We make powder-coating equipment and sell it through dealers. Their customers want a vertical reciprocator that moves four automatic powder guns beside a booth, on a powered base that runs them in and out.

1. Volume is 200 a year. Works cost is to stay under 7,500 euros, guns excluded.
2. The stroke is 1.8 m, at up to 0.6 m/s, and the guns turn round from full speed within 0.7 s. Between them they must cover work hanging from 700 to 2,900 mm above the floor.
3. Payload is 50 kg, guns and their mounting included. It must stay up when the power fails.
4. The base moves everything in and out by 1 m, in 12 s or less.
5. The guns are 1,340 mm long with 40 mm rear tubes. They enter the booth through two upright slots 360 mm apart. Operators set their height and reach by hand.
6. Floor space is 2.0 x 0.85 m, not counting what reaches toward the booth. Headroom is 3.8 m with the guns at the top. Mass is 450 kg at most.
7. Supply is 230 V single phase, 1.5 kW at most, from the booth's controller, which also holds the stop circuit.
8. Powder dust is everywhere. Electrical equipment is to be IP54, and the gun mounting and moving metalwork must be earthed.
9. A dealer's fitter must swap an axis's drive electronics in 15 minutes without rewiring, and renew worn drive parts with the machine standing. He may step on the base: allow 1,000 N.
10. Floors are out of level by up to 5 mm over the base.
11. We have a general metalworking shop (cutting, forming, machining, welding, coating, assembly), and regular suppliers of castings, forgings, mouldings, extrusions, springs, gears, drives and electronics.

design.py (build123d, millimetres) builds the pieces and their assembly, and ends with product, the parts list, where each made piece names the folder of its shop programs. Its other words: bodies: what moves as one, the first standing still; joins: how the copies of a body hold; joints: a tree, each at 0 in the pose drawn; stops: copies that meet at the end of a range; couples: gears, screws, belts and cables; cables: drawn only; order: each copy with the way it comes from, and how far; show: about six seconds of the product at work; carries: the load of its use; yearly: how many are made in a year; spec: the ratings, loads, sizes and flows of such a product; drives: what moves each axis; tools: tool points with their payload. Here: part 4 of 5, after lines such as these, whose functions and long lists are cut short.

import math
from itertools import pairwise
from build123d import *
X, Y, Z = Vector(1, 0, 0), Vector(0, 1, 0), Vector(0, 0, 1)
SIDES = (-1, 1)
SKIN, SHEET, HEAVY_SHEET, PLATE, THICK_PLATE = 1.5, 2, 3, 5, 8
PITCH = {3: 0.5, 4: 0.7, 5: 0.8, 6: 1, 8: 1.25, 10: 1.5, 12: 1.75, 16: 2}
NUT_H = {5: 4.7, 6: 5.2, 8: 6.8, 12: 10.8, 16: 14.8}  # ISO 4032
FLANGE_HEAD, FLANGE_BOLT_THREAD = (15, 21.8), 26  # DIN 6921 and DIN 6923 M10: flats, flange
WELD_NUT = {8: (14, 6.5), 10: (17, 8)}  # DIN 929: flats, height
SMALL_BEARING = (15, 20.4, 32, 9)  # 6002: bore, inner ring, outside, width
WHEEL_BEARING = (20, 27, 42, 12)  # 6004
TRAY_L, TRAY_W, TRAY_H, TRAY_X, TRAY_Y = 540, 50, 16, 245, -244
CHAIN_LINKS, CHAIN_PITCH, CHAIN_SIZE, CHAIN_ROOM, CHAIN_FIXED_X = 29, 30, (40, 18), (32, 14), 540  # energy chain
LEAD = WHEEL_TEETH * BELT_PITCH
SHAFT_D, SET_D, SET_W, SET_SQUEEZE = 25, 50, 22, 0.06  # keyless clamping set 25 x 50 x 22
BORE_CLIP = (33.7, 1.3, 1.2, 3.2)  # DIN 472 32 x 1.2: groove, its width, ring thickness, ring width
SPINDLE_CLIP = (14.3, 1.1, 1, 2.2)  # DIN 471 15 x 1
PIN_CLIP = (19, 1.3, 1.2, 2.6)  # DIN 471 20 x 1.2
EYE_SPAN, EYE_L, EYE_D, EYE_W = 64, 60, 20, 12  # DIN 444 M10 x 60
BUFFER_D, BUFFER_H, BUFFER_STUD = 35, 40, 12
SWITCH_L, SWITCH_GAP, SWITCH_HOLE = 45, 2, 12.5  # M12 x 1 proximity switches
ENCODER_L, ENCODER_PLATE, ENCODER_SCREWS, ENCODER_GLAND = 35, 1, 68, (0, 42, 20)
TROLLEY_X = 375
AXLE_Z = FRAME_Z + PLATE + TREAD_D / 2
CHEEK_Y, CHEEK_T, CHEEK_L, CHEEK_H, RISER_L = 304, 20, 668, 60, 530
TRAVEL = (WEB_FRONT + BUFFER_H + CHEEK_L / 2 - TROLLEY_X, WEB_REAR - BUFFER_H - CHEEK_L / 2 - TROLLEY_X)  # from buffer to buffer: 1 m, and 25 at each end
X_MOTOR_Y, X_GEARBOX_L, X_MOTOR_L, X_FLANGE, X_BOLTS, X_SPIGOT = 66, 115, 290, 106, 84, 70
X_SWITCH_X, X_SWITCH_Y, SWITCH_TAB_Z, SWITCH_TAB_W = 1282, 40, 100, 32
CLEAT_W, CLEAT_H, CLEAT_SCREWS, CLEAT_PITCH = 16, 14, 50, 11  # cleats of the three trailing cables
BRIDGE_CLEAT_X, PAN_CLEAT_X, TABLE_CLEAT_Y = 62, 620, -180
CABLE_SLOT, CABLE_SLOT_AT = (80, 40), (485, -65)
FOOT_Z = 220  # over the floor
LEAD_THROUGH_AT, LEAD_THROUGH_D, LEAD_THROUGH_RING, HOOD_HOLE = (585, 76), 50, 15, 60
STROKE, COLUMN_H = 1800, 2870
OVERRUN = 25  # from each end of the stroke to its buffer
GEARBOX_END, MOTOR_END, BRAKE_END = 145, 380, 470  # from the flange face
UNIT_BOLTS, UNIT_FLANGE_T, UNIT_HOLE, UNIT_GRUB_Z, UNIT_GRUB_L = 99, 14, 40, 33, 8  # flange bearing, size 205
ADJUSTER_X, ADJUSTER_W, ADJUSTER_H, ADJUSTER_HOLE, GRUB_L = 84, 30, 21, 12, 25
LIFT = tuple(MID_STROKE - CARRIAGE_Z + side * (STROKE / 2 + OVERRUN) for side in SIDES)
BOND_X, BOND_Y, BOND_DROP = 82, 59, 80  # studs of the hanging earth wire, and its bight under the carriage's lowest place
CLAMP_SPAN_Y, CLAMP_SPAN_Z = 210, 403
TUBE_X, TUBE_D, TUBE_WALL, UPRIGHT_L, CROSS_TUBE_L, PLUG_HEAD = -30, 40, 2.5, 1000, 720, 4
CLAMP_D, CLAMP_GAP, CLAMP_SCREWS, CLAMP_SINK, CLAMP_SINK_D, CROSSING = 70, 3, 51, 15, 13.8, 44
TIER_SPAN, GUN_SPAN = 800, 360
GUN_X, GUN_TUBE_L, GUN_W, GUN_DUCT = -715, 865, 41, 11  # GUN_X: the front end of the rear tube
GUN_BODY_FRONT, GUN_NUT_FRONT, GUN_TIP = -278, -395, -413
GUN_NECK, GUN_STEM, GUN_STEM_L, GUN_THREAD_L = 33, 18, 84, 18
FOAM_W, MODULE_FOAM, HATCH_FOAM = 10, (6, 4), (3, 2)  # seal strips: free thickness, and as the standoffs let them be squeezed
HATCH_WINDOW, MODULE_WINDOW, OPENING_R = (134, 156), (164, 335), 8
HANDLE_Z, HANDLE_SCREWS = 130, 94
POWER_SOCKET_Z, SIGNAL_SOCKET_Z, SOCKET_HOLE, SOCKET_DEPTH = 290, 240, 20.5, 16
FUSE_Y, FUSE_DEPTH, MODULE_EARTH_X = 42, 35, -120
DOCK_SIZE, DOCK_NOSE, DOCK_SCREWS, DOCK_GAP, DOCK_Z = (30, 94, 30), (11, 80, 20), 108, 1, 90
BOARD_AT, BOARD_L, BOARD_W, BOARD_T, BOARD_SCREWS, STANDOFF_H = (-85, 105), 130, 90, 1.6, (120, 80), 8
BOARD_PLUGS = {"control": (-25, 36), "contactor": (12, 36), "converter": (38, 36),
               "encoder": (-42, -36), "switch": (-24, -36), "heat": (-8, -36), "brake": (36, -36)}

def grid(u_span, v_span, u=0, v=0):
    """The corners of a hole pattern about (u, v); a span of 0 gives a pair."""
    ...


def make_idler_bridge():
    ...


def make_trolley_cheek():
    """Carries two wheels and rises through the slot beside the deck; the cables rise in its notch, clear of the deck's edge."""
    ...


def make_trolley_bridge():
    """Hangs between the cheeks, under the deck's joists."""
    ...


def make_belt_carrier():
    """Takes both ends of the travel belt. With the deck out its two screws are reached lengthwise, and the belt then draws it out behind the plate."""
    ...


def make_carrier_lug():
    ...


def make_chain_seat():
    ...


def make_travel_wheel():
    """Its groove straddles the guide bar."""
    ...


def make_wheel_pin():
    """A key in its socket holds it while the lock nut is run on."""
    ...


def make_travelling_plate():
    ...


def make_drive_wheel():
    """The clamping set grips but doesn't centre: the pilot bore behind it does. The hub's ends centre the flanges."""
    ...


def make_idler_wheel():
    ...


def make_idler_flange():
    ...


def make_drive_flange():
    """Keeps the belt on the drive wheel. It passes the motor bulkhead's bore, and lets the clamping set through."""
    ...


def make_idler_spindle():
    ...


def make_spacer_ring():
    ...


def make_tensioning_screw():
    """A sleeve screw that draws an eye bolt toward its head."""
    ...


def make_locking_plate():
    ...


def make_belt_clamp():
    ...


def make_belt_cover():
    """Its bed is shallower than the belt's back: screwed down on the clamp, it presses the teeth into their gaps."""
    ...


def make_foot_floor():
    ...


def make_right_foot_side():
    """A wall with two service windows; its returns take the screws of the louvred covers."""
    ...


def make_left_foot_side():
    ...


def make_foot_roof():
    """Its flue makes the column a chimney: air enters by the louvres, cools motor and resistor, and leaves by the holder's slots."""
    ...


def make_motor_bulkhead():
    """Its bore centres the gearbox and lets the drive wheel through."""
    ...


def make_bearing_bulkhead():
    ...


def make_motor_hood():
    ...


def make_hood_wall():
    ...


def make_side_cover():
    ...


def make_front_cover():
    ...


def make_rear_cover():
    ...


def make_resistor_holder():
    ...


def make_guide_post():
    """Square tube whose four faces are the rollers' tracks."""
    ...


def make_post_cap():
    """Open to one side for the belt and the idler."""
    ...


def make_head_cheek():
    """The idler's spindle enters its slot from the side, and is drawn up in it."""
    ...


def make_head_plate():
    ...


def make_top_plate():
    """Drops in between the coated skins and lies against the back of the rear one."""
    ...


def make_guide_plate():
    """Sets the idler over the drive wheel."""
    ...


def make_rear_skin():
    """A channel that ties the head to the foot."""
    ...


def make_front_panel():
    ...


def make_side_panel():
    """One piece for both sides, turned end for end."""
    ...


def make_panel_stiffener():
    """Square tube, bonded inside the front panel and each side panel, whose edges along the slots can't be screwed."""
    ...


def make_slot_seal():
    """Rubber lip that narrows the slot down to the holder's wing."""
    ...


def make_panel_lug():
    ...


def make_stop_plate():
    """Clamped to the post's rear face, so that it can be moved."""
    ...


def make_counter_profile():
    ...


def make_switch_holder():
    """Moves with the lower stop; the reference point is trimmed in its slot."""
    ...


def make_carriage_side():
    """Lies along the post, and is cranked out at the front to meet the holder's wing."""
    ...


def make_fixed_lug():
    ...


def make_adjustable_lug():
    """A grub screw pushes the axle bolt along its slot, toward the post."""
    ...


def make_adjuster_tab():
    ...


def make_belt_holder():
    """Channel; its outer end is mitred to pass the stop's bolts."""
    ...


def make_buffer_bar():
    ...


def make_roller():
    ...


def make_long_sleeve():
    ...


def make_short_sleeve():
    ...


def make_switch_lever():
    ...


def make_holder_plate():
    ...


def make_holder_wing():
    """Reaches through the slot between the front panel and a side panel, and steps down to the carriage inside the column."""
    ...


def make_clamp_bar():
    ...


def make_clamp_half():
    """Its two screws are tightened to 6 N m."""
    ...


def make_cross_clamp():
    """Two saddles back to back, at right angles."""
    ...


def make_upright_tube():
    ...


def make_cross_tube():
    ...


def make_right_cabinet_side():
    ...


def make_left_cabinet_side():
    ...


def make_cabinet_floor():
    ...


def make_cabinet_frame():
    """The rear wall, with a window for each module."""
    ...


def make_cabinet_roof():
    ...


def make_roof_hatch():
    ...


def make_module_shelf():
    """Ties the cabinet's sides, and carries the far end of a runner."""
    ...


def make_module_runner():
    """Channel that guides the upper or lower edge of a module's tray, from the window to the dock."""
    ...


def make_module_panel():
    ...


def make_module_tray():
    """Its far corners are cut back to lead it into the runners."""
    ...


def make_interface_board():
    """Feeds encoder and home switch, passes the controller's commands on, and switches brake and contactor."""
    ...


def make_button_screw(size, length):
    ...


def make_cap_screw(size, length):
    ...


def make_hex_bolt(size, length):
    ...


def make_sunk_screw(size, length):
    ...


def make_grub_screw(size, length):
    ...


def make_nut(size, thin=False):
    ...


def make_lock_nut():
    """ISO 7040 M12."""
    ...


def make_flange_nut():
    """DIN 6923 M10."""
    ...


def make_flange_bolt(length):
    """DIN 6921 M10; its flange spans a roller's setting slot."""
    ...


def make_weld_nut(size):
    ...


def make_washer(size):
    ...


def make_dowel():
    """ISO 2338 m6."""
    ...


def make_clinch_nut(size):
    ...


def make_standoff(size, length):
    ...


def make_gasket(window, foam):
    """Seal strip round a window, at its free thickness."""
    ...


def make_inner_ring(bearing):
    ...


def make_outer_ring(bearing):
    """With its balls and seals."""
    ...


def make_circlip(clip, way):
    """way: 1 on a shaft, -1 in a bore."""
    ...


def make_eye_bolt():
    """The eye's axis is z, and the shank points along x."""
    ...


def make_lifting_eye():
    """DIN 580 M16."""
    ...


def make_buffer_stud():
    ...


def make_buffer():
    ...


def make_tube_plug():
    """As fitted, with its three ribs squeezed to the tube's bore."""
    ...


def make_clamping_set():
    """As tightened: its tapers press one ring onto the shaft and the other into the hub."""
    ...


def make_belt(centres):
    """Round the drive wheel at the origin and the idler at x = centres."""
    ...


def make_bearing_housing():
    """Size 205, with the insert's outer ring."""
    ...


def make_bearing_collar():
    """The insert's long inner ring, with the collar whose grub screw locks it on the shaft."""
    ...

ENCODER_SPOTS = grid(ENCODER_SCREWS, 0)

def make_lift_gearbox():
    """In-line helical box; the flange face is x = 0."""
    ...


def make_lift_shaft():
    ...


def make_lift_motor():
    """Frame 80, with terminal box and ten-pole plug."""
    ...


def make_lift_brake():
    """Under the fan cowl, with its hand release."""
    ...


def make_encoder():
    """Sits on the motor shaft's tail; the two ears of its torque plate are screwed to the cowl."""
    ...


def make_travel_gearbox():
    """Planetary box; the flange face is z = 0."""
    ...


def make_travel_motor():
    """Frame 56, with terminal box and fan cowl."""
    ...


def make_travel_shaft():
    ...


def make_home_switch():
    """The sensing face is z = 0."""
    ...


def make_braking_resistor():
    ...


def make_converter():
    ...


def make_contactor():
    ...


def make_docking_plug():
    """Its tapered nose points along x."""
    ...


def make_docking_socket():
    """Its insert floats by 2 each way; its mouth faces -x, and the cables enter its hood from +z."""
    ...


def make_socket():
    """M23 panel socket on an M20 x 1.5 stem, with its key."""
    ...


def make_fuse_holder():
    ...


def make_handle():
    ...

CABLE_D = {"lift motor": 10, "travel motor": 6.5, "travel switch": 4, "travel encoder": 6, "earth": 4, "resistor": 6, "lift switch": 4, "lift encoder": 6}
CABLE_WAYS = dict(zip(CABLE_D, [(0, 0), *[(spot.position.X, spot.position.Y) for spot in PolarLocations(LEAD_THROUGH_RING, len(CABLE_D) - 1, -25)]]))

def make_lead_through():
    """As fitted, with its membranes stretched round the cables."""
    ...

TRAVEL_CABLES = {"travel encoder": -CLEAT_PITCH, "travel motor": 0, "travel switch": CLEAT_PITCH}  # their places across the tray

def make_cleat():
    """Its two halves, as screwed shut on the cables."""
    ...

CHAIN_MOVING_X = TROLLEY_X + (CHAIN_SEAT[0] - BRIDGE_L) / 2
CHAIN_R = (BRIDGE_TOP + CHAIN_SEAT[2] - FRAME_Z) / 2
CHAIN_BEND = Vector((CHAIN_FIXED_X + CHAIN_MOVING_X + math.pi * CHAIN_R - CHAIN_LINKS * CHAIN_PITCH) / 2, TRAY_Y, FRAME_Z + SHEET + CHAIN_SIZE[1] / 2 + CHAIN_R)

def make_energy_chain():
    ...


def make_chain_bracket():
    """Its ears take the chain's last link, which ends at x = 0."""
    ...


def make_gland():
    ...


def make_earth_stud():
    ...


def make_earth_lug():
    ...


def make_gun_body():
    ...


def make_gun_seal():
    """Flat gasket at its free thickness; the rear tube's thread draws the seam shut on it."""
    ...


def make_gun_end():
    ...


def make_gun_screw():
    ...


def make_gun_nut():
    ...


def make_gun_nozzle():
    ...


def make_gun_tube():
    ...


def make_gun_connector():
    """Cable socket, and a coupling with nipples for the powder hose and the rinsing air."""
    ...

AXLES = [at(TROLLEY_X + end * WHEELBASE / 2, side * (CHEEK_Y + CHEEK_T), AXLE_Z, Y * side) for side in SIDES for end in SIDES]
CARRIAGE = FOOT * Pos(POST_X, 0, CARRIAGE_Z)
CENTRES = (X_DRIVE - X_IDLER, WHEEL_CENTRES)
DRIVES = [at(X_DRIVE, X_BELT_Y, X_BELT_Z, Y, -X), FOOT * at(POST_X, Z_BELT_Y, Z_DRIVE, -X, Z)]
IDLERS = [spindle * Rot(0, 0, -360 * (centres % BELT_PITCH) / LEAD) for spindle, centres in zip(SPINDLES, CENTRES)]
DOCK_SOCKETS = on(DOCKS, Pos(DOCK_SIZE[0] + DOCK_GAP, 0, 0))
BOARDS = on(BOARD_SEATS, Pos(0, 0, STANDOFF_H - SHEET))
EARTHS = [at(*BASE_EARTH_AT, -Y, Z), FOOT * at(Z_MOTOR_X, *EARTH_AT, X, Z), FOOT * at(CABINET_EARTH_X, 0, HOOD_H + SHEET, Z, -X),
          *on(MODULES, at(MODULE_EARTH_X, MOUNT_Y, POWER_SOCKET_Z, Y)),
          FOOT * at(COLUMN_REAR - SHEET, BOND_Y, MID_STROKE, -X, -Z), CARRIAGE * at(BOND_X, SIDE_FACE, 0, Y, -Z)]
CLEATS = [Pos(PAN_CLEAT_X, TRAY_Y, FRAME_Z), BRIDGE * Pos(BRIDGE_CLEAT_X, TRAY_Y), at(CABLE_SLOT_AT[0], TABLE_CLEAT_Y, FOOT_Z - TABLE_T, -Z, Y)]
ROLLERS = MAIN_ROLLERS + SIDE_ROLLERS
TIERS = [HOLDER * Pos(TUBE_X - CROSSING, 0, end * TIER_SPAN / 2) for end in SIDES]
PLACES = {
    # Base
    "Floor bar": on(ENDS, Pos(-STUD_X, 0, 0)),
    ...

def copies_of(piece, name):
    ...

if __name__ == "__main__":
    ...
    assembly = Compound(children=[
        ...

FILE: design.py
        *copies_of(make_idler_bridge(), "Idler bridge"),  # Idler bridge
        *copies_of(make_travel_motor(), "Travel motor"),  # Travel motor
        *copies_of(make_travel_gearbox(), "Travel gearbox"),  # Travel gearbox
        *copies_of(make_travel_shaft(), "Travel shaft"),  # Travel shaft
        *copies_of(make_button_screw(8, 20), "Travel motor screw"),  # Travel motor screw
        *copies_of(make_trolley_cheek(), "Trolley cheek"),  # Trolley cheek
        *copies_of(make_wheel_pin(), "Wheel pin"),  # Wheel pin
        *copies_of(make_washer(12), "Wheel pin washer"),  # Wheel pin washer
        *copies_of(make_lock_nut(), "Wheel pin nut"),  # Wheel pin nut
        *copies_of(make_travel_wheel(), "Travel wheel"),  # Travel wheel
        *copies_of(make_inner_ring(WHEEL_BEARING), "Wheel bearing inner"),  # Wheel bearing inner
        *copies_of(make_outer_ring(WHEEL_BEARING), "Wheel bearing outer"),  # Wheel bearing outer
        *copies_of(make_circlip(PIN_CLIP, 1), "Wheel circlip"),  # Wheel circlip
        *copies_of(make_trolley_bridge(), "Trolley bridge"),  # Trolley bridge
        *copies_of(make_hex_bolt(8, 25), "Bridge screw"),  # Bridge screw
        *copies_of(make_carrier_lug(), "Carrier lug"),  # Carrier lug
        *copies_of(make_belt_carrier(), "Belt carrier"),  # Belt carrier
        *copies_of(make_cap_screw(8, 20), "Carrier screw"),  # Carrier screw
        *copies_of(make_chain_seat(), "Chain seat"),  # Chain seat
        *copies_of(make_energy_chain(), "Energy chain"),  # Energy chain
        *copies_of(make_chain_bracket(), "Chain bracket"),  # Chain bracket
        *copies_of(make_button_screw(4, 8), "Chain screw"),  # Chain screw
        *copies_of(make_cleat(), "Cable cleat"),  # Cable cleat
        *copies_of(make_button_screw(4, 20), "Cleat screw"),  # Cleat screw
        *copies_of(make_travelling_plate(), "Travelling plate"),  # Travelling plate
        *copies_of(make_sunk_screw(10, 30), "Plate screw"),  # Plate screw
        *copies_of(make_dowel(), "Foot dowel"),  # Foot dowel
        *copies_of(make_drive_wheel(), "Drive wheel"),  # Drive wheel
        *copies_of(make_drive_flange(), "Drive flange"),  # Drive flange
        *copies_of(make_button_screw(4, 8), "Drive flange screw"),  # Drive flange screw
        *copies_of(make_clamping_set(), "Clamping set"),  # Clamping set
        *copies_of(make_idler_wheel(), "Idler wheel"),  # Idler wheel
        *copies_of(make_idler_flange(), "Idler flange"),  # Idler flange
        *copies_of(make_button_screw(4, 8), "Flange screw"),  # Flange screw
        *copies_of(make_spacer_ring(), "Spacer ring"),  # Spacer ring
        *copies_of(make_inner_ring(SMALL_BEARING), "Idler bearing inner"),  # Idler bearing inner
        *copies_of(make_outer_ring(SMALL_BEARING), "Idler bearing outer"),  # Idler bearing outer
        *copies_of(make_circlip(BORE_CLIP, -1), "Bore circlip"),  # Bore circlip
        *copies_of(make_circlip(SPINDLE_CLIP, 1), "Spindle circlip"),  # Spindle circlip
        *copies_of(make_idler_spindle(), "Idler spindle"),  # Idler spindle
        *copies_of(make_eye_bolt(), "Eye bolt"),  # Eye bolt
        *copies_of(make_tensioning_screw(), "Tensioning screw"),  # Tensioning screw
        *copies_of(make_locking_plate(), "Locking plate"),  # Locking plate
        *copies_of(make_hex_bolt(6, 12), "Locking screw"),  # Locking screw
        *copies_of(make_belt(CENTRES[0]), "Travel belt"),  # Travel belt
        *copies_of(make_belt(CENTRES[1]), "Lift belt"),  # Lift belt
        *copies_of(make_belt_clamp(), "Belt clamp"),  # Belt clamp
        *copies_of(make_belt_cover(), "Belt cover"),  # Belt cover
        *copies_of(make_button_screw(6, 30), "Belt screw"),  # Belt screw
        *copies_of(make_buffer_stud(), "Buffer stud"),  # Buffer stud
        *copies_of(make_buffer(), "Buffer"),  # Buffer
        *copies_of(make_encoder(), "Encoder"),  # Encoder
        *copies_of(make_button_screw(3, 6), "Encoder screw"),  # Encoder screw
        *copies_of(make_home_switch(), "Home switch"),  # Home switch
        *copies_of(make_nut(12, thin=True), "Switch nut"),  # Switch nut
        *copies_of(make_foot_floor(), "Foot floor"),  # Foot floor
        *copies_of(make_left_foot_side(), "Left foot side"),  # Left foot side
        *copies_of(make_right_foot_side(), "Right foot side"),  # Right foot side
        *copies_of(make_motor_bulkhead(), "Motor bulkhead"),  # Motor bulkhead
        *copies_of(make_bearing_bulkhead(), "Bearing bulkhead"),  # Bearing bulkhead
        *copies_of(make_foot_roof(), "Foot roof"),  # Foot roof
        *copies_of(make_hood_wall(), "Hood wall"),  # Hood wall
        *copies_of(make_motor_hood(), "Motor hood"),  # Motor hood
        *copies_of(make_weld_nut(10), "Foot nut"),  # Foot nut
        *copies_of(make_washer(10), "Foot washer"),  # Foot washer
        *copies_of(make_hex_bolt(10, 35), "Foot bolt"),  # Foot bolt
        *copies_of(make_side_cover(), "Side cover"),  # Side cover
        *copies_of(make_front_cover(), "Front cover"),  # Front cover
        *copies_of(make_rear_cover(), "Rear cover"),  # Rear cover
        *copies_of(make_button_screw(5, 8), "Cover screw"),  # Cover screw
        *copies_of(make_lift_gearbox(), "Lift gearbox"),  # Lift gearbox
        *copies_of(make_lift_shaft(), "Lift shaft"),  # Lift shaft
        *copies_of(make_lift_motor(), "Lift motor"),  # Lift motor
        *copies_of(make_lift_brake(), "Lift brake"),  # Lift brake
        *copies_of(make_cap_screw(8, 20), "Lift motor screw"),  # Lift motor screw
        *copies_of(make_bearing_housing(), "Bearing housing"),  # Bearing housing
        *copies_of(make_bearing_collar(), "Bearing collar"),  # Bearing collar
        *copies_of(make_grub_screw(6, UNIT_GRUB_L), "Collar screw"),  # Collar screw
        *copies_of(make_washer(12), "Bearing washer"),  # Bearing washer
        *copies_of(make_hex_bolt(12, 30), "Bearing bolt"),  # Bearing bolt
        *copies_of(make_resistor_holder(), "Resistor holder"),  # Resistor holder
        *copies_of(make_braking_resistor(), "Braking resistor"),  # Braking resistor
        *copies_of(make_cap_screw(4, 8), "Resistor screw"),  # Resistor screw
        *copies_of(make_earth_stud(), "Earth stud"),  # Earth stud
        *copies_of(make_nut(6), "Earth nut"),  # Earth nut
        *copies_of(make_earth_lug(), "Earth lug"),  # Earth lug
        *copies_of(make_lead_through(), "Lead through"),  # Lead through
        *copies_of(make_gland(), "Gland"),  # Gland
        *copies_of(make_guide_post(), "Guide post"),  # Guide post
        *copies_of(make_post_cap(), "Post cap"),  # Post cap
        *copies_of(make_head_cheek(), "Head cheek"),  # Head cheek
        *copies_of(make_head_plate(), "Head plate"),  # Head plate
        *copies_of(make_rear_skin(), "Rear skin"),  # Rear skin
        *copies_of(make_clinch_nut(5), "Skin nut"),  # Skin nut
        *copies_of(make_panel_lug(), "Panel lug"),  # Panel lug
        *copies_of(make_top_plate(), "Top plate"),  # Top plate
        *copies_of(make_guide_plate(), "Guide plate"),  # Guide plate
        *copies_of(make_hex_bolt(8, 16), "Guide screw"),  # Guide screw
        *copies_of(make_lifting_eye(), "Lifting eye"),  # Lifting eye
        *copies_of(make_nut(16), "Eye nut"),  # Eye nut
        *copies_of(make_front_panel(), "Front panel"),  # Front panel
        *copies_of(make_button_screw(5, 8), "Front panel screw"),  # Front panel screw
        *copies_of(make_side_panel(), "Side panel"),  # Side panel
        *copies_of(make_panel_stiffener(), "Panel stiffener"),  # Panel stiffener
        *copies_of(make_slot_seal(), "Slot seal"),  # Slot seal
        *copies_of(make_button_screw(5, 8), "Side panel screw"),  # Side panel screw
        *copies_of(make_stop_plate(), "Stop plate"),  # Stop plate
        *copies_of(make_counter_profile(), "Counter profile"),  # Counter profile
        *copies_of(make_hex_bolt(10, 180), "Stop bolt"),  # Stop bolt
        *copies_of(make_switch_holder(), "Switch holder"),  # Switch holder
        *copies_of(make_button_screw(6, 10), "Switch holder screw"),  # Switch holder screw
        *copies_of(make_carriage_side(), "Carriage side"),  # Carriage side
        *copies_of(make_adjustable_lug(), "Adjustable lug"),  # Adjustable lug
        *copies_of(make_fixed_lug(), "Fixed lug"),  # Fixed lug
        *copies_of(make_adjuster_tab(), "Adjuster tab"),  # Adjuster tab
        *copies_of(make_belt_holder(), "Belt holder"),  # Belt holder
        *copies_of(make_weld_nut(8), "Weld nut"),  # Weld nut
        *copies_of(make_roller(), "Roller"),  # Roller
        *copies_of(make_inner_ring(SMALL_BEARING), "Roller bearing inner"),  # Roller bearing inner
        *copies_of(make_outer_ring(SMALL_BEARING), "Roller bearing outer"),  # Roller bearing outer
        *copies_of(make_long_sleeve(), "Long sleeve"),  # Long sleeve
        *copies_of(make_short_sleeve(), "Short sleeve"),  # Short sleeve
        *copies_of(make_flange_bolt(110), "Long axle bolt"),  # Long axle bolt
        *copies_of(make_flange_bolt(100), "Short axle bolt"),  # Short axle bolt
        *copies_of(make_flange_nut(), "Axle nut"),  # Axle nut
        *copies_of(make_grub_screw(5, GRUB_L), "Grub screw"),  # Grub screw
        *copies_of(make_nut(5), "Grub nut"),  # Grub nut
        *copies_of(make_buffer_bar(), "Buffer bar"),  # Buffer bar
        *copies_of(make_hex_bolt(8, 20), "Buffer bar screw"),  # Buffer bar screw
        *copies_of(make_switch_lever(), "Switch lever"),  # Switch lever
        *copies_of(make_sunk_screw(5, 10), "Lever screw"),  # Lever screw
        *copies_of(make_holder_plate(), "Holder plate"),  # Holder plate
        *copies_of(make_holder_wing(), "Holder wing"),  # Holder wing
        *copies_of(make_clamp_bar(), "Clamp bar"),  # Clamp bar
        *copies_of(make_button_screw(8, 20), "Holder screw"),  # Holder screw
        *copies_of(make_clamp_half(), "Clamp half"),  # Clamp half
        *copies_of(make_cross_clamp(), "Cross clamp"),  # Cross clamp
        *copies_of(make_cap_screw(8, 30), "Pinch screw"),  # Pinch screw
        *copies_of(make_cap_screw(8, 50), "Holder clamp screw"),  # Holder clamp screw
        *copies_of(make_upright_tube(), "Upright tube"),  # Upright tube
        *copies_of(make_cross_tube(), "Cross tube"),  # Cross tube
        *copies_of(make_tube_plug(), "Tube plug"),  # Tube plug
        *copies_of(make_gun_tube(), "Gun tube"),  # Gun tube
        *copies_of(make_gun_end(), "Gun end"),  # Gun end
        *copies_of(make_gun_screw(), "Gun screw"),  # Gun screw
        *copies_of(make_gun_seal(), "Gun seal"),  # Gun seal
        *copies_of(make_gun_body(), "Gun body"),  # Gun body
        *copies_of(make_gun_nut(), "Gun nut"),  # Gun nut
        *copies_of(make_gun_nozzle(), "Gun nozzle"),  # Gun nozzle
        *copies_of(make_gun_connector(), "Gun connector"),  # Gun connector
        *copies_of(make_left_cabinet_side(), "Left cabinet side"),  # Left cabinet side
        *copies_of(make_right_cabinet_side(), "Right cabinet side"),  # Right cabinet side
        *copies_of(make_cabinet_floor(), "Cabinet floor"),  # Cabinet floor
        *copies_of(make_cabinet_frame(), "Cabinet frame"),  # Cabinet frame
        *copies_of(make_cabinet_roof(), "Cabinet roof"),  # Cabinet roof
        *copies_of(make_module_shelf(), "Module shelf"),  # Module shelf
        *copies_of(make_module_runner(), "Module runner"),  # Module runner
        *copies_of(make_standoff(4, STANDOFF_H), "Dock standoff"),  # Dock standoff
        *copies_of(make_docking_socket(), "Docking socket"),  # Docking socket
        *copies_of(make_cap_screw(4, 8), "Dock screw"),  # Dock screw
        *copies_of(make_button_screw(5, 8), "Cabinet screw"),  # Cabinet screw
        *copies_of(make_roof_hatch(), "Roof hatch"),  # Roof hatch
        *copies_of(make_standoff(5, SHEET + HATCH_FOAM[1]), "Hatch standoff"),  # Hatch standoff
        *copies_of(make_gasket(HATCH_WINDOW, HATCH_FOAM), "Hatch gasket"),  # Hatch gasket
        *copies_of(make_button_screw(5, 8), "Hatch screw"),  # Hatch screw
        *copies_of(make_standoff(5, SHEET + MODULE_FOAM[1]), "Module standoff"),  # Module standoff
        *copies_of(make_gasket(MODULE_WINDOW, MODULE_FOAM), "Module gasket"),  # Module gasket
        *copies_of(make_button_screw(5, 10), "Module screw"),  # Module screw
        *copies_of(make_module_panel(), "Module panel"),  # Module panel
        *copies_of(make_module_tray(), "Module tray"),  # Module tray
        *copies_of(make_handle(), "Handle"),  # Handle
        *copies_of(make_button_screw(5, 10), "Handle screw"),  # Handle screw
        *copies_of(make_socket(), "Power socket"),  # Power socket
        *copies_of(make_socket(), "Signal socket"),  # Signal socket
        *copies_of(make_nut(20, thin=True), "Socket nut"),  # Socket nut
        *copies_of(make_fuse_holder(), "Fuse holder"),  # Fuse holder
        *copies_of(make_nut(12, thin=True), "Fuse holder nut"),  # Fuse holder nut
        *copies_of(make_converter(), "Travel converter"),  # Travel converter
        *copies_of(make_converter(), "Lift converter"),  # Lift converter
        *copies_of(make_contactor(), "Contactor"),  # Contactor
        *copies_of(make_cap_screw(4, 8), "Contactor screw"),  # Contactor screw
        *copies_of(make_docking_plug(), "Docking plug"),  # Docking plug
        *copies_of(make_cap_screw(4, 8), "Tray screw"),  # Tray screw
        *copies_of(make_clinch_nut(4), "Tray nut"),  # Tray nut
        *copies_of(make_standoff(3, STANDOFF_H), "Standoff"),  # Standoff
        *copies_of(make_interface_board(), "Interface board"),  # Interface board
        *copies_of(make_button_screw(3, 6), "Board screw"),  # Board screw
    ])


# ---------------------------------------------------------------- the product

STEEL, SHEET_STEEL, FREE_CUTTING, ALLOY_STEEL = "mild steel S235", "steel DC01", "free-cutting steel 11SMnPb30", "alloy steel 42CrMo4"
ALUMINIUM, DIE_CAST, ACETAL = "aluminium 6061-T6", "aluminium A380", "acetal (POM)"
LIGHT, DARK, YELLOW, SILVER, ANTHRACITE, MOTOR_GREY = (f"#{colour} paint" for colour in ("cdd4d3", "7b878a", "fcc313", "b9c0c6", "3f4749", "9aa0a3"))
ZINC, BRIGHT, BLACKENED, BLACK = "zinc steel", "bright steel", "blackened steel", "black plastic"

LIFT_DRIVE = "helical gear motor 230 V 0.75 kW, 1400 rpm, 12:1, with thermostat and 24 V 10 N m spring brake"
TRAVEL_DRIVE = "planetary gear motor 230 V 0.12 kW, 1350 rpm, 64:1"
FLANGE_BEARING = "two-bolt flange bearing, size 205, with locking collar, shaft 25"
RUBBER_BUFFER = "rubber buffer 35 x 40 with M8 stud"
ENERGY_CHAIN = "energy chain, 32 x 14 inside, radius 50, 29 links of 30, with its two end brackets"
GUN = "automatic powder gun, 100 kV, with flat jet nozzle and 40 mm rear tube"


def made(material, finish):
    return {"material": material, "finish": finish}


def standard(name, finish=ZINC):
    return {"bought": name, "finish": finish}


def unit(name, material, finish, grams, *threads):
    return {"bought": name, "material": material, "finish": finish, "grams": grams} | ({"threads": list(threads)} if threads else {})


def thread(male, size, start, end, pitch=None):
    return {"male": male, "d": size, "pitch": pitch or PITCH[size], "from": start, "to": end}


SPRINGY = {"flexible": True}
BELT_STUFF = "rubber"
FLANGE_NUT = unit("serrated flange nut M10, class 8, zinc plated, DIN 6923", "steel", ZINC, 13, thread(False, 10, (0, 0, 0), (0, 0, 10)))


def flange_bolt(length, grams):
    return unit(f"hex flange bolt M10 x {length}, class 8.8, zinc plated, DIN 6921", "steel, class 8.8", ZINC, grams,
                thread(True, 10, (0, 0, FLANGE_BOLT_THREAD - length), (0, 0, -length)))


def weld_nut(size, finish):
    return unit(f"weld nut DIN 929 M{size}", STEEL, finish, {8: 6, 10: 10}[size], thread(False, size, (0, 0, 0), (0, 0, WELD_NUT[size][1])))


def gun_thread(male, size, x):
    return thread(male, size, (x, 0, 0), (x + GUN_THREAD_L, 0, 0), 1.5)


SOCKET_THREAD = thread(True, 20, (0, 0, 0), (0, 0, -SOCKET_DEPTH), 1.5)

PIECES = {
    "Floor bar": made(STEEL, LIGHT),
    "Levelling stud": standard("ROD M12x70"),
    "Levelling nut": standard("ISO4032 M12"),
    "Side rail": made(STEEL, DARK),
    "Guide bar": made(STEEL, DARK),
    "Guide bar screw": standard("ISO7380 M5x12"),
    "End member": made(STEEL, DARK),
    "End cover": made(SHEET_STEEL, DARK),
    "End cover screw": standard("ISO7380 M5x10"),
    "Deck ledge": made(STEEL, DARK),
    "Joist hanger": made(STEEL, DARK),
    "Joist bearer": made(STEEL, DARK),
    "Bearer sole": made(STEEL, DARK),
    "Deck joist": made(STEEL, ZINC),
    "Joist screw": standard("ISO7380 M6x10"),
    "Deck": made(SHEET_STEEL, LIGHT),
    "Deck screw": standard("ISO7380 M5x8"),
    "Base pan": made(SHEET_STEEL, DARK),
    "Pan nut": standard("CLINCH M4"),
    "Cable tray": made(SHEET_STEEL, DARK),
    "Motor bracket": made(STEEL, DARK),
    "Switch tab": made(STEEL, DARK),
    "Idler cheek": made(STEEL, DARK),
    "Idler bridge": made(STEEL, DARK),
    "Travel motor": unit(TRAVEL_DRIVE, "aluminium", MOTOR_GREY, 3600, *[thread(False, 3, (u, v, -X_MOTOR_L), (u, v, 7 - X_MOTOR_L)) for u, v in grid(0, ENCODER_SCREWS)]),
    "Travel gearbox": unit(TRAVEL_DRIVE, "steel", MOTOR_GREY, 3000, *[thread(False, 8, (u, v, 0), (u, v, -15)) for u, v in grid(X_BOLTS, X_BOLTS)]),
    "Travel shaft": unit(TRAVEL_DRIVE, "steel", BRIGHT, 480),
    "Travel motor screw": standard("ISO7380 M8x20"),
    "Trolley cheek": made(ALUMINIUM, "aluminium"),
    "Wheel pin": made("steel C45", ZINC),
    "Wheel pin washer": standard("ISO7089 M12"),
    "Wheel pin nut": standard("ISO7040 M12"),
    "Travel wheel": made(ACETAL, "white plastic"),
    "Wheel bearing inner": standard("BEARING 6004", BRIGHT),
    "Wheel bearing outer": standard("BEARING 6004", BRIGHT),
    "Wheel circlip": unit("shaft circlip DIN 471 20 x 1.2, groove 19 x 1.3", "spring steel", BLACKENED, 1.3) | SPRINGY,
    "Trolley bridge": made(STEEL, ZINC),
    "Bridge screw": standard("ISO4017 M8x25"),
    "Carrier lug": made(STEEL, ZINC),
    "Belt carrier": made(STEEL, ZINC),
    "Carrier screw": standard("ISO4762 M8x20"),
    "Chain seat": made(STEEL, ZINC),
    "Energy chain": unit(ENERGY_CHAIN, "PA6-GF30", BLACK, 258),
    "Chain bracket": unit(ENERGY_CHAIN, "PA6-GF30", BLACK, 10),
    "Chain screw": standard("ISO7380 M4x8"),
    "Cable cleat": unit("cable cleat for three cables, with two through holes", "PA6", BLACK, 18),
    "Cleat screw": standard("ISO7380 M4x20"),
    "Travelling plate": made(ALUMINIUM, LIGHT),
    "Plate screw": standard("ISO10642 M10x30", BLACKENED),
    "Foot dowel": standard("ISO2338 8x20", BRIGHT),
    "Drive wheel": made(ALUMINIUM, "aluminium"),
    "Drive flange": made(SHEET_STEEL, ZINC),
    "Drive flange screw": standard("ISO7380 M4x8"),
    "Clamping set": unit("keyless clamping set 25 x 50 x 22, 400 N m", "steel", BLACKENED, 250),
    "Idler wheel": made(ALUMINIUM, "aluminium"),
    "Idler flange": made(SHEET_STEEL, ZINC),
    "Flange screw": standard("ISO7380 M4x8"),
    "Spacer ring": made(FREE_CUTTING, BLACKENED),
    "Idler bearing inner": standard("BEARING 6002", BRIGHT),
    "Idler bearing outer": standard("BEARING 6002", BRIGHT),
    "Bore circlip": unit("bore circlip DIN 472 32 x 1.2, groove 33.7 x 1.3", "spring steel", BLACKENED, 2.3) | SPRINGY,
    "Spindle circlip": unit("shaft circlip DIN 471 15 x 1, groove 14.3 x 1.1", "spring steel", BLACKENED, 0.7) | SPRINGY,
    "Idler spindle": made("steel C45", BLACKENED),
    "Eye bolt": unit("eye bolt DIN 444 M10 x 60", "steel", ZINC, 52, thread(True, 10, (EYE_L / 2 - 4, 0, 0), (EYE_L, 0, 0))),
    "Tensioning screw": made(FREE_CUTTING, ZINC),
    "Locking plate": made(STEEL, ZINC),
    "Locking screw": standard("ISO4017 M6x12"),
    "Travel belt": unit("polyurethane timing belt AT10, 32 wide, steel cords, open, 3190 long", BELT_STUFF, "black rubber", 712) | SPRINGY,
    "Lift belt": unit("polyurethane timing belt AT10, 32 wide, steel cords, open, 5215 long", BELT_STUFF, "black rubber", 1170) | SPRINGY,
    "Belt clamp": made(ALUMINIUM, "aluminium"),
    "Belt cover": made(STEEL, ZINC),
    "Belt screw": standard("ISO7380 M6x30"),
    "Buffer stud": unit(RUBBER_BUFFER, "steel", ZINC, 20, thread(True, 8, (0, 0, 0), (0, 0, -BUFFER_STUD))),
    "Buffer": unit(RUBBER_BUFFER, "rubber", "black rubber", 42),
    "Encoder": unit("incremental encoder 58 mm, hollow shaft, 24 V, 100 pulses a turn", "aluminium", "aluminium", 300),
    "Encoder screw": standard("ISO7380 M3x6"),
    "Home switch": unit("inductive proximity switch M12 x 1, 24 V PNP, 4 mm", "brass", "nickel", 25, thread(True, 12, (0, 0, 0), (0, 0, -SWITCH_L), 1)),
    "Switch nut": standard("ISO4035 M12x1"),
    "Foot floor": made(STEEL, LIGHT),
    "Left foot side": made(STEEL, LIGHT),
    "Right foot side": made(STEEL, LIGHT),
    "Motor bulkhead": made(STEEL, LIGHT),
    "Bearing bulkhead": made(STEEL, LIGHT),
    "Foot roof": made(STEEL, LIGHT),
    "Hood wall": made(STEEL, LIGHT),
    "Motor hood": made(STEEL, LIGHT),
    "Foot nut": weld_nut(10, LIGHT),
    "Foot washer": standard("ISO7089 M10"),
    "Foot bolt": standard("ISO4017 M10x35"),
    "Side cover": made(SHEET_STEEL, LIGHT),
    "Front cover": made(SHEET_STEEL, LIGHT),
    "Rear cover": made(SHEET_STEEL, LIGHT),
    "Cover screw": standard("ISO7380 M5x8"),
    "Lift gearbox": unit(LIFT_DRIVE, "aluminium", MOTOR_GREY, 8500),
    "Lift shaft": unit(LIFT_DRIVE, "steel", BRIGHT, 900),
    "Lift motor": unit(LIFT_DRIVE, "aluminium", MOTOR_GREY, 11500),
    "Lift brake": unit(LIFT_DRIVE, "steel", ANTHRACITE, 3000, *[thread(False, 3, (BRAKE_END, u, v), (BRAKE_END - 7, u, v)) for u, v in ENCODER_SPOTS]),
    "Lift motor screw": standard("ISO4762 M8x20"),
    "Bearing housing": unit(FLANGE_BEARING, "cast iron", "green paint", 535),
    "Bearing collar": unit(FLANGE_BEARING, "bearing steel 100Cr6", BRIGHT, 105, thread(False, 6, (19, 0, UNIT_GRUB_Z), (SHAFT_D / 2, 0, UNIT_GRUB_Z))),
    "Collar screw": standard("ISO4026 M6x8"),
    "Bearing washer": standard("ISO7089 M12"),
    "Bearing bolt": standard("ISO4017 M12x30"),
    "Resistor holder": made(STEEL, LIGHT),
    "Braking resistor": unit("braking resistor 100 ohm 400 W, IP54, on a heat sink, with thermal switch", "aluminium", "aluminium", 1300),
    "Resistor screw": standard("ISO4762 M4x8"),
    "Earth stud": unit("weld stud M6 x 35, ISO 13918 PT", STEEL, "copper plated steel", 7, thread(True, 6, (0, 0, 1), (0, 0, 35))),
    "Earth nut": standard("ISO4032 M6", "brass"),
    "Earth lug": unit("crimp ring terminal M6, 1.5-2.5 mm2", "copper", "tin", 1),
    "Lead through": unit("multi-cable grommet for a 50 mm hole", "rubber", "black rubber", 18),
    "Gland": unit("cable gland M12", "PA6", "grey plastic", 4, thread(True, 12, (0, 0, 0), (0, 0, -THICK_PLATE), 1.5)),
    "Guide post": made("structural steel S355", LIGHT),
    "Post cap": made(STEEL, LIGHT),
    "Head cheek": made(STEEL, LIGHT),
    "Head plate": made(STEEL, LIGHT),
    "Rear skin": made(STEEL, LIGHT),
    "Skin nut": standard("CLINCH M5"),
    "Panel lug": made(STEEL, LIGHT),
    "Top plate": made(SHEET_STEEL, ANTHRACITE),
    "Guide plate": made(STEEL, ZINC),
    "Guide screw": standard("ISO4017 M8x16"),
    "Lifting eye": unit("eye bolt DIN580 M16, 700 kg, steel C15E, zinc-plated", "forged steel C15E", ZINC, 273, thread(True, 16, (0, 0, 0), (0, 0, -27))),
    "Eye nut": standard("ISO4032 M16"),
    "Front panel": made(SHEET_STEEL, LIGHT),
    "Front panel screw": standard("ISO7380 M5x8"),
    "Side panel": made(SHEET_STEEL, YELLOW),
    "Panel stiffener": made(STEEL, LIGHT),
    "Slot seal": made("rubber EPDM", "light grey rubber"),
    "Side panel screw": standard("ISO7380 M5x8"),
    "Stop plate": made(STEEL, ZINC),
    "Counter profile": made("steel C45", ZINC),
    "Stop bolt": standard("ISO4017 M10x180"),
    "Switch holder": made(STEEL, ZINC),
    "Switch holder screw": standard("ISO7380 M6x10"),
    "Carriage side": made(STEEL, YELLOW),
    "Adjustable lug": made(STEEL, YELLOW),
    "Fixed lug": made(STEEL, YELLOW),
    "Adjuster tab": made(STEEL, YELLOW),
    "Belt holder": made(STEEL, YELLOW),
    "Weld nut": weld_nut(8, YELLOW),
    "Roller": made(ACETAL, "white plastic"),
    "Roller bearing inner": standard("BEARING 6002", BRIGHT),
    "Roller bearing outer": standard("BEARING 6002", BRIGHT),
    "Long sleeve": made(ALLOY_STEEL, BLACKENED),
    "Short sleeve": made(ALLOY_STEEL, BLACKENED),
    "Long axle bolt": flange_bolt(110, 82),
    "Short axle bolt": flange_bolt(100, 76),
    "Axle nut": FLANGE_NUT,
    "Grub screw": standard("ISO4026 M5x25"),
    "Grub nut": standard("ISO4032 M5"),
    "Buffer bar": made(STEEL, ZINC),
    "Buffer bar screw": standard("ISO4017 M8x20"),
    "Switch lever": made(STEEL, ZINC),
    "Lever screw": standard("ISO10642 M5x10"),
    "Holder plate": made(STEEL, SILVER),
    "Holder wing": made(STEEL, SILVER),
    "Clamp bar": made(STEEL, SILVER),
    "Holder screw": standard("ISO7380 M8x20"),
    "Clamp half": made(DIE_CAST, "aluminium"),
    "Cross clamp": made(DIE_CAST, "aluminium"),
    "Pinch screw": standard("ISO4762 M8x30"),
    "Holder clamp screw": standard("ISO4762 M8x50"),
    "Upright tube": made("aluminium 6063-T6", "aluminium"),
    "Cross tube": made("aluminium 6063-T6", "aluminium"),
    "Tube plug": unit("ribbed insert for round tube 40 x 2.5", "polyethylene", BLACK, 7),
    "Gun tube": unit(GUN, "glass-fibre plastic", "#e9ecec plastic", 620, gun_thread(True, GUN_STEM, 2 - GUN_STEM_L), gun_thread(False, GUN_STEM, GUN_TUBE_L - GUN_THREAD_L)),
    "Gun end": unit(GUN, "PA6", "#303335 plastic", 60),
    "Gun screw": unit(GUN, "PA6", "#e0453c plastic", 0.3),
    "Gun seal": unit(GUN, "silicone", "white rubber", 9),
    "Gun body": unit(GUN, "PA6", "#fcc313 plastic", 480, gun_thread(False, GUN_STEM, 2 - GUN_STEM_L), gun_thread(True, GUN_NECK, GUN_BODY_FRONT - GUN_THREAD_L)),
    "Gun nut": unit(GUN, "acetal", "#303335 plastic", 110, gun_thread(False, GUN_NECK, GUN_BODY_FRONT - GUN_THREAD_L), gun_thread(False, GUN_STEM, GUN_NUT_FRONT)),
    "Gun nozzle": unit(GUN, "PTFE", "white plastic", 10, gun_thread(True, GUN_STEM, GUN_NUT_FRONT)),
    "Gun connector": unit(GUN, "aluminium", "aluminium", 50, gun_thread(True, GUN_STEM, GUN_TUBE_L - GUN_THREAD_L)),
    "Left cabinet side": made(SHEET_STEEL, LIGHT),
    "Right cabinet side": made(SHEET_STEEL, LIGHT),
    "Cabinet floor": made(SHEET_STEEL, LIGHT),
    "Cabinet frame": made(SHEET_STEEL, LIGHT),
    "Cabinet roof": made(SHEET_STEEL, LIGHT),
    "Module shelf": made(SHEET_STEEL, LIGHT),
    "Module runner": made(STEEL, LIGHT),
    "Dock standoff": standard("STANDOFF M4x8"),
    "Docking socket": unit("floating docking socket, 24 poles and leading earth, 400 V 10 A, with cable hood", "PA6 V0", "grey plastic", 110),
    "Dock screw": standard("ISO4762 M4x8"),
    "Cabinet screw": standard("ISO7380 M5x8"),
    "Roof hatch": made(SHEET_STEEL, LIGHT),
    "Hatch standoff": standard("STANDOFF M5x4"),
    "Hatch gasket": unit("self-adhesive EPDM foam seal strip 10 x 3", "foam", "black rubber", 3),
    "Hatch screw": standard("ISO7380 M5x8"),
    "Module standoff": standard("STANDOFF M5x6"),
    "Module gasket": unit("self-adhesive EPDM foam seal strip 10 x 6", "foam", "black rubber", 9),
    "Module screw": standard("ISO7380 M5x10"),
    "Module panel": made(SHEET_STEEL, LIGHT),
    "Module tray": made(SHEET_STEEL, LIGHT),
    "Handle": unit("bow handle, 94 between its M5 inserts", "PA6-GF30", BLACK, 45, *[thread(False, 5, (u, v, 0), (u, v, 11)) for u, v in grid(HANDLE_SCREWS, 0)]),
    "Handle screw": standard("ISO7380 M5x10"),
    "Power socket": unit("mains inlet: M23 panel connector, 6 poles, 250 V 16 A, with its seal", "brass", "nickel", 55, SOCKET_THREAD),
    "Signal socket": unit("M23 panel connector, 17 poles, 24 V, with its seal", "brass", "nickel", 55, SOCKET_THREAD),
    "Socket nut": standard("ISO4035 M20x1.5"),
    "Fuse holder": unit("sealed panel fuse holder, with a 250 V 10 A slow fuse", "PA6 V0", BLACK, 9, thread(True, 12, (0, 0, 0), (0, 0, -FUSE_DEPTH), 1)),
    "Fuse holder nut": standard("ISO4035 M12x1"),
    "Travel converter": unit("frequency converter 230 V 0.37 kW, 2.4 A out, with safe torque off", "PC-ABS V0", "grey plastic", 1000),
    "Lift converter": unit("frequency converter 230 V 1.1 kW, 6 A out, with brake chopper and safe torque off", "PC-ABS V0", "grey plastic", 1300),
    "Contactor": unit("miniature contactor, 230 V 20 A, with 24 V 3 W coil", "PA6 V0", "grey plastic", 200),
    "Contactor screw": standard("ISO4762 M4x8"),
    "Docking plug": unit("docking plug, 24 poles and leading earth, 400 V 10 A", "PA6 V0", "grey plastic", 110),
    "Tray screw": standard("ISO4762 M4x8"),
    "Tray nut": standard("CLINCH M4"),
    "Standoff": standard("STANDOFF M3x8"),
    "Interface board": made("FR4", "green"),
    "Board screw": standard("ISO7380 M3x6"),
}


def every(*pieces):
    """The names of all copies of the pieces."""
    return [f"{piece}-{k + 1}" for piece in pieces for k in range(len(PLACES[piece]))]


def some(piece, *numbers):
    return [f"{piece}-{number}" for number in numbers]


def share(k, count, *pieces):
    """The k-th (from 0) of count equal shares of each piece's copies."""
    return [copy for piece in pieces for n, copy in enumerate(every(piece)) if n * count // len(PLACES[piece]) == k]


def joined(how, copies, *bases):
    """Joins the copies to the bases, in equal shares."""
    return [[copy, bases[k * len(bases) // len(copies)], how] for k, copy in enumerate(copies)]


GUN_PARTS = ("Gun tube", "Gun end", "Gun screw", "Gun seal", "Gun body", "Gun nut", "Gun nozzle", "Gun connector")
DRIVE_TURNS = ("Drive wheel", "Drive flange", "Drive flange screw", "Clamping set")
IDLER_TURNS = ("Idler wheel", "Idler flange", "Flange screw", "Spacer ring", "Idler bearing outer", "Bore circlip")
EARTH_PARTS = ("Earth stud", "Earth nut", "Earth lug")
IDLER_STANDS = ("Idler spindle", "Idler bearing inner", "Spindle circlip", "Eye bolt", "Tensioning screw", "Locking plate", "Locking screw")


def tier(k):
    return share(k, 2, "Cross tube", "Cross clamp", "Pinch screw", *GUN_PARTS) + share(k, 3, "Clamp half") + share(k, 4, "Tube plug")


BODIES = {
    "base": every("Floor bar", "Side rail"),
    "column": every(
        "Trolley cheek", "Wheel pin", "Wheel pin washer", "Wheel pin nut", "Wheel bearing inner", "Wheel circlip", "Trolley bridge", "Bridge screw",
        "Carrier lug", "Belt carrier", "Carrier screw", "Chain seat", "Travelling plate", "Plate screw", "Foot dowel", "Foot nut", "Foot washer", "Buffer stud", "Buffer", "Lift belt",
        "Foot floor", "Left foot side", "Right foot side", "Motor bulkhead", "Bearing bulkhead", "Foot roof", "Hood wall", "Motor hood", "Foot bolt",
        "Side cover", "Front cover", "Rear cover", "Cover screw", "Lift gearbox", "Lift motor", "Lift brake", "Lift motor screw",
        "Bearing housing", "Bearing washer", "Bearing bolt", "Resistor holder", "Braking resistor", "Resistor screw", "Lead through", "Gland",
        "Guide post", "Post cap", "Head cheek", "Head plate", "Rear skin", "Skin nut", "Panel lug", "Top plate", "Guide plate", "Guide screw", "Lifting eye", "Eye nut",
        "Front panel", "Front panel screw", "Side panel", "Panel stiffener", "Slot seal", "Side panel screw", "Stop plate", "Counter profile", "Stop bolt", "Switch holder", "Switch holder screw",
        "Left cabinet side", "Right cabinet side", "Cabinet floor", "Cabinet frame", "Cabinet roof", "Module shelf", "Module runner", "Cabinet screw",
        "Dock standoff", "Docking socket", "Dock screw", "Docking plug", "Contactor", "Contactor screw",
        "Roof hatch", "Hatch standoff", "Hatch gasket", "Hatch screw", "Module standoff", "Module gasket", "Module screw", "Module panel", "Module tray",
        "Handle", "Handle screw", "Power socket", "Signal socket", "Socket nut", "Fuse holder", "Fuse holder nut",
        "Travel converter", "Lift converter", "Tray screw", "Tray nut", "Standoff", "Interface board", "Board screw",
    ) + share(0, 2, "Belt clamp", "Belt cover", "Belt screw") + [copy for k in range(1, 6) for copy in share(k, 7, *EARTH_PARTS)]
    + [copy for k in (1, 2) for copy in share(k, 3, "Cable cleat", "Cleat screw")]
    + share(1, 2, "Encoder", "Encoder screw", "Home switch", "Switch nut", "Chain bracket", "Chain screw", *IDLER_STANDS),
    "carriage": every(
        "Carriage side", "Adjustable lug", "Fixed lug", "Adjuster tab", "Belt holder", "Weld nut", "Roller bearing inner", "Long sleeve", "Short sleeve",
        "Long axle bolt", "Short axle bolt", "Axle nut", "Grub screw", "Grub nut", "Buffer bar", "Buffer bar screw",
        "Switch lever", "Lever screw", "Holder plate", "Holder wing", "Clamp bar", "Holder screw", "Holder clamp screw", "Upright tube",
    ) + share(1, 2, "Belt clamp", "Belt cover", "Belt screw", "Tube plug") + share(2, 3, "Clamp half") + share(6, 7, *EARTH_PARTS) + tier(1),
    "lower tier": tier(0),
    "travel drive": every("Travel shaft") + share(0, 2, *DRIVE_TURNS),
    "lift drive": every("Lift shaft", "Bearing collar", "Collar screw") + share(1, 2, *DRIVE_TURNS),
    "travel idler": share(0, 2, *IDLER_TURNS),
    "lift idler": share(1, 2, *IDLER_TURNS),
    **{f"wheel {k + 1}": share(k, 4, "Travel wheel", "Wheel bearing outer") for k in range(4)},

    **{f"roller {k + 1}": share(k, 8, "Roller", "Roller bearing outer") for k in range(8)},
}

# Screws of trolley, drives, carriage and holder that have no lock nut or locking plate are set in thread locker, those of modules and hatch in sealant.
# The seats of all cover screws are masked from the powder coat, and earth the covers.
JOINS = [
    # Base frame, bridge, foot, column, carriage sides and holder: MAG welds
    *[[member, rail, "weld"] for member in every("End member") for rail in every("Side rail")],
    *joined("weld", every("End member", "Side rail", "Cable tray"), "Base pan-1"),
    *joined("weld", every("Deck ledge"), *every("End member")),
    *[[cheek, other, "weld"] for cheek in every("Idler cheek") for other in ("End member-1", "Idler bridge-1")],
    *joined("weld", ["End member-2", "Deck ledge-2", "Joist bearer-1"], "Motor bracket-1"),
    *joined("weld", every("Side rail", "Joist bearer"), "Bearer sole-1"),
    *joined("weld", every("Joist hanger"), "Deck ledge-1"),
    ["Switch tab-1", "Joist bearer-1", "weld"],
    *joined("weld", every("Carrier lug", "Chain seat"), "Trolley bridge-1"),
    *[[wall, plate, "weld"] for wall in every("Left foot side", "Right foot side", "Motor bulkhead", "Bearing bulkhead") for plate in every("Foot floor", "Foot roof")],
    *joined("weld", every("Guide post", "Rear skin", "Hood wall") + every("Panel lug")[::2], "Foot roof-1"),
    *joined("weld", every("Hood wall", "Left foot side", "Right foot side"), "Motor hood-1"),
    *joined("weld", every("Guide post", "Head cheek"), "Post cap-1"),
    *joined("weld", every("Head cheek", "Rear skin") + every("Panel lug")[1::2], "Head plate-1"),
    *joined("weld", every("Resistor holder", "Foot nut"), "Foot floor-1"),
    *joined("weld", every("Adjustable lug") + share(0, 2, "Adjuster tab", "Weld nut"), "Carriage side-1"),
    *joined("weld", every("Fixed lug", "Belt holder") + share(1, 2, "Adjuster tab", "Weld nut"), "Carriage side-2"),
    *joined("weld", every("Holder wing", "Clamp bar"), "Holder plate-1"),
    # Cabinet: tight TIG seams all round, spot welds at shelves and trays, tacks at runners
    *[[part, side, "weld"] for part in every("Cabinet floor", "Cabinet frame", "Cabinet roof", "Module shelf") for side in every("Left cabinet side", "Right cabinet side")],
    *joined("weld", every("Cabinet floor", "Cabinet roof"), "Cabinet frame-1"),
    ["Left cabinet side-1", "Right cabinet side-1", "weld"],
    *joined("weld", every("Module runner"), *every("Module shelf")),
    *joined("weld", every("Module runner"), "Cabinet frame-1"),
    *joined("weld", every("Module tray"), *every("Module panel")),
    # Weld studs, dowels and self-clinching fasteners
    *joined("weld", every("Earth stud"), "Motor bracket-1", "Motor bulkhead-1", "Cabinet floor-1", *every("Module tray"), "Rear skin-1", "Carriage side-2"),
    *joined("press", every("Foot dowel"), "Travelling plate-1"),
    *joined("press", every("Dock standoff"), "Left cabinet side-1"),
    *joined("press", every("Pan nut"), "Base pan-1"),
    *joined("press", every("Skin nut"), "Rear skin-1"),
    *joined("press", every("Module standoff"), "Cabinet frame-1"),
    *joined("press", every("Hatch standoff"), "Cabinet roof-1"),
    *joined("press", every("Tray nut"), *every("Module tray")),
    *joined("press", every("Standoff"), *every("Module tray")),
    # Bearings: each is also caught between a shoulder and a collar, sleeve or circlip
    *joined("press", every("Wheel bearing outer"), *every("Travel wheel")),
    *joined("press", every("Roller bearing outer"), *every("Roller")),
    *joined("press", every("Idler bearing outer"), *every("Idler wheel")),
    *joined("press", ["Travel shaft-1", "Drive wheel-1", "Lift shaft-1", "Drive wheel-2"], *every("Clamping set")),
    # Tubes
    *joined("clamp", some("Clamp half", 2, 4, 6, 8, 10, 12, 14, 16), *every("Cross tube")),
    *joined("clamp", some("Clamp half", 5, 7, 13, 15), *every("Gun tube")),
    *joined("clamp", some("Clamp half", 9, 21, 22, 11, 23, 24), *every("Upright tube")),
    *joined("press", every("Tube plug"), *every("Cross tube", "Upright tube")),
    # Stiffeners and seals
    *joined("glue", every("Panel stiffener"), *every("Side panel", "Front panel")),
    *joined("glue", every("Slot seal"), *every("Side panel")),
    *joined("glue", every("Module gasket"), "Cabinet frame-1"),
    ["Hatch gasket-1", "Cabinet roof-1", "glue"],
    ["Lead through-1", "Cabinet floor-1", "snap"],
]


def way(place, axis=Z):
    """Where one of a place's own axes points."""
    return Vector(*(round(part, 6) for part in (place * Pos(axis)).position - place.position))


def hinge(name, parent, place):
    return {"name": name, "type": "hinge", "on": parent, "moves": name, "at": place.position, "axis": way(place)}


TIER_RISE = (TIER_SPAN - CLAMP_SPAN_Z) / 2 - CLAMP_D
JOINTS = [
    {"name": "travel", "type": "slide", "on": "base", "moves": "column", "at": [TROLLEY_X, 0, AXLE_Z], "axis": X, "range": TRAVEL},
    {"name": "lift", "type": "slide", "on": "column", "moves": "carriage", "at": CARRIAGE.position, "axis": Z, "range": LIFT},
    {"name": "tier height", "type": "slide", "on": "carriage", "moves": "lower tier", "at": TIERS[0].position + X * CROSSING, "axis": Z,
     "range": [(TIER_SPAN + CLAMP_D - UPRIGHT_L) / 2, TIER_RISE], "comes_out": True, "holds_by": ["Clamp half-1", "Upright tube-1"]},
    hinge("travel drive", "base", DRIVES[0]),
    hinge("travel idler", "base", IDLERS[0]),
    hinge("lift drive", "column", DRIVES[1]),
    hinge("lift idler", "column", IDLERS[1]),
    *[hinge(f"wheel {k + 1}", "column", axle) for k, axle in enumerate(AXLES)],
    *[hinge(f"roller {k + 1}", "carriage", roller) for k, roller in enumerate(ROLLERS)],
]

COUPLES = [
    {"follows": "travel drive", "drive": "travel", "ratio": 360 / LEAD, "between": ["Drive wheel-1", "Belt clamp-1"], "belt": "Travel belt-1"},
    {"follows": "lift drive", "drive": "lift", "ratio": -360 / LEAD, "between": ["Drive wheel-2", "Belt clamp-3"], "belt": "Lift belt-1"},
    {"follows": "travel idler", "drive": "travel drive", "between": ["Idler wheel-1", "Drive wheel-1"], "belt": "Travel belt-1"},
    {"follows": "lift idler", "drive": "lift drive", "between": ["Idler wheel-2", "Drive wheel-2"], "belt": "Lift belt-1"},
    *[{"follows": f"wheel {k + 1}", "drive": "travel", "between": [f"Travel wheel-{k + 1}", f"Side rail-{k // 2 + 1}"], "friction": True} for k in range(4)],
    *[{"follows": f"roller {k + 1}", "drive": "lift", "between": [f"Roller-{k + 1}", "Guide post-1"], "friction": True} for k in range(8)],
]


def drive(joint, parts, watts, rpm, ratio, efficiency):
    """Belt pull and speed of a gear motor; a converter gives 1.5 times the rated torque for a minute."""
    speed = rpm / ratio / 60 * LEAD
    rated = watts * efficiency / speed * 1000
    return {"joint": joint, "by": parts, "rated": round(rated), "peak": round(1.5 * rated), "speed": min(round(speed), 600)}


def run(body, diameter, *corners):
    """Points of a cable that is laid from corner to corner, with bends of over three diameters."""
    corners = [Vector(corner) for corner in corners]
    ways = [(b - a).normalized() for a, b in pairwise(corners)]
    points = [[body, corners[0], ways[0]]]
    for corner, (before, after) in zip(corners[1:], pairwise(ways)):
        reach = 3.2 * diameter * math.tan(math.radians(before.get_angle(after)) / 2)
        points += [[body, corner - before * reach, before], [body, corner + after * reach, after]]
    return [*points, [body, corners[-1], ways[-1]]]


def point(place, x=0, y=0, z=0):
    return (place * Pos(x, y, z)).position


def cable(diameter, colour, *corners, before=()):
    return {"d": diameter, "finish": f"{colour} rubber", "through": [*before, *run("column", diameter, *corners)]}


def plug(k, name, clear=45):
    """The last two corners of a lead to a plug of module k's board."""
    return [point(BOARDS[k], *BOARD_PLUGS[name], z) for z in (clear, BOARD_T)]


def docked(k, z, y):
    """The last two corners of a cable that comes along the cabinet at y, to the socket of module k."""
    end = point(DOCK_SOCKETS[k], 0, z, DOCK_SIZE[2])
    return [Vector(end.X, y, end.Z), end]


def rising(name, low, k, z):
    """The corners of a cable's way up through the lead-through, beside the modules' path, to the socket of module k."""
    spot = Vector(LEAD_THROUGH_AT) + Vector(CABLE_WAYS[name])
    end = docked(k, z, spot.Y)
    return [spot + Z * (FOOT_Z + low), spot + Z * end[0].Z, *end]


def lug_end(k, beyond=0):
    return point(EARTHS[k], 21.5 + beyond, 0, 5 + NUT_H[6])


def bight(body, centre, radius, arriving, side):
    """Points of a half turn: the cable comes along arriving, and crosses toward side."""
    return [[body, centre - side * radius, arriving], [body, centre + arriving * radius, side], [body, centre + side * radius, -arriving]]


def trailing(name, colour, start, low, z):
    """From the base: over the pan, through the energy chain to the bridge, up the cheek's notch and through plate and foot."""
    diameter, offset = CABLE_D[name], TRAVEL_CABLES[name]
    x, y, notch = CABLE_SLOT_AT[0] + offset, TRAY_Y + offset, -CHEEK_Y - CHEEK_T / 4
    pan, bridge, over_deck = (point(cleat, z=CLEAT_H / 2).Z for cleat in CLEATS)
    lower, upper = (CHAIN_BEND.Z + side * CHAIN_R for side in SIDES)
    in_chain = [["base", Vector(CHAIN_FIXED_X, y, lower), -X], *bight("base", CHAIN_BEND + Y * offset, CHAIN_R, -X, Z), ["column", Vector(CHAIN_MOVING_X, y, upper), X]]
    return cable(diameter, colour, (CLEATS[1].position.X - CLEAT_W, y, bridge), (x, y, bridge), (x, notch, bridge), (x, notch, over_deck), (x, CABLE_SLOT_AT[1], over_deck),
                 (x, CABLE_SLOT_AT[1], FOOT_Z + low), *rising(name, low, 0, z),
                 before=run("base", diameter, *start, (X_SWITCH_X - 100, y, pan), (PAN_CLEAT_X - CLEAT_W, y, pan)) + in_chain)


def carriage_bond():
    """Highly flexible earth wire; it hangs in a bight behind the post, long enough for the whole stroke."""
    fixed, moving = lug_end(5), lug_end(6)
    centre = (fixed + moving) / 2 - Z * ((STROKE / 2 + OVERRUN) / 2 + BOND_DROP)
    return {"d": CABLE_D["earth"], "finish": "green-yellow rubber",
            "through": [["column", fixed, -Z], *bight("carriage", centre, (fixed.X - moving.X) / 2, -Z, -X), ["carriage", moving, Z]]}
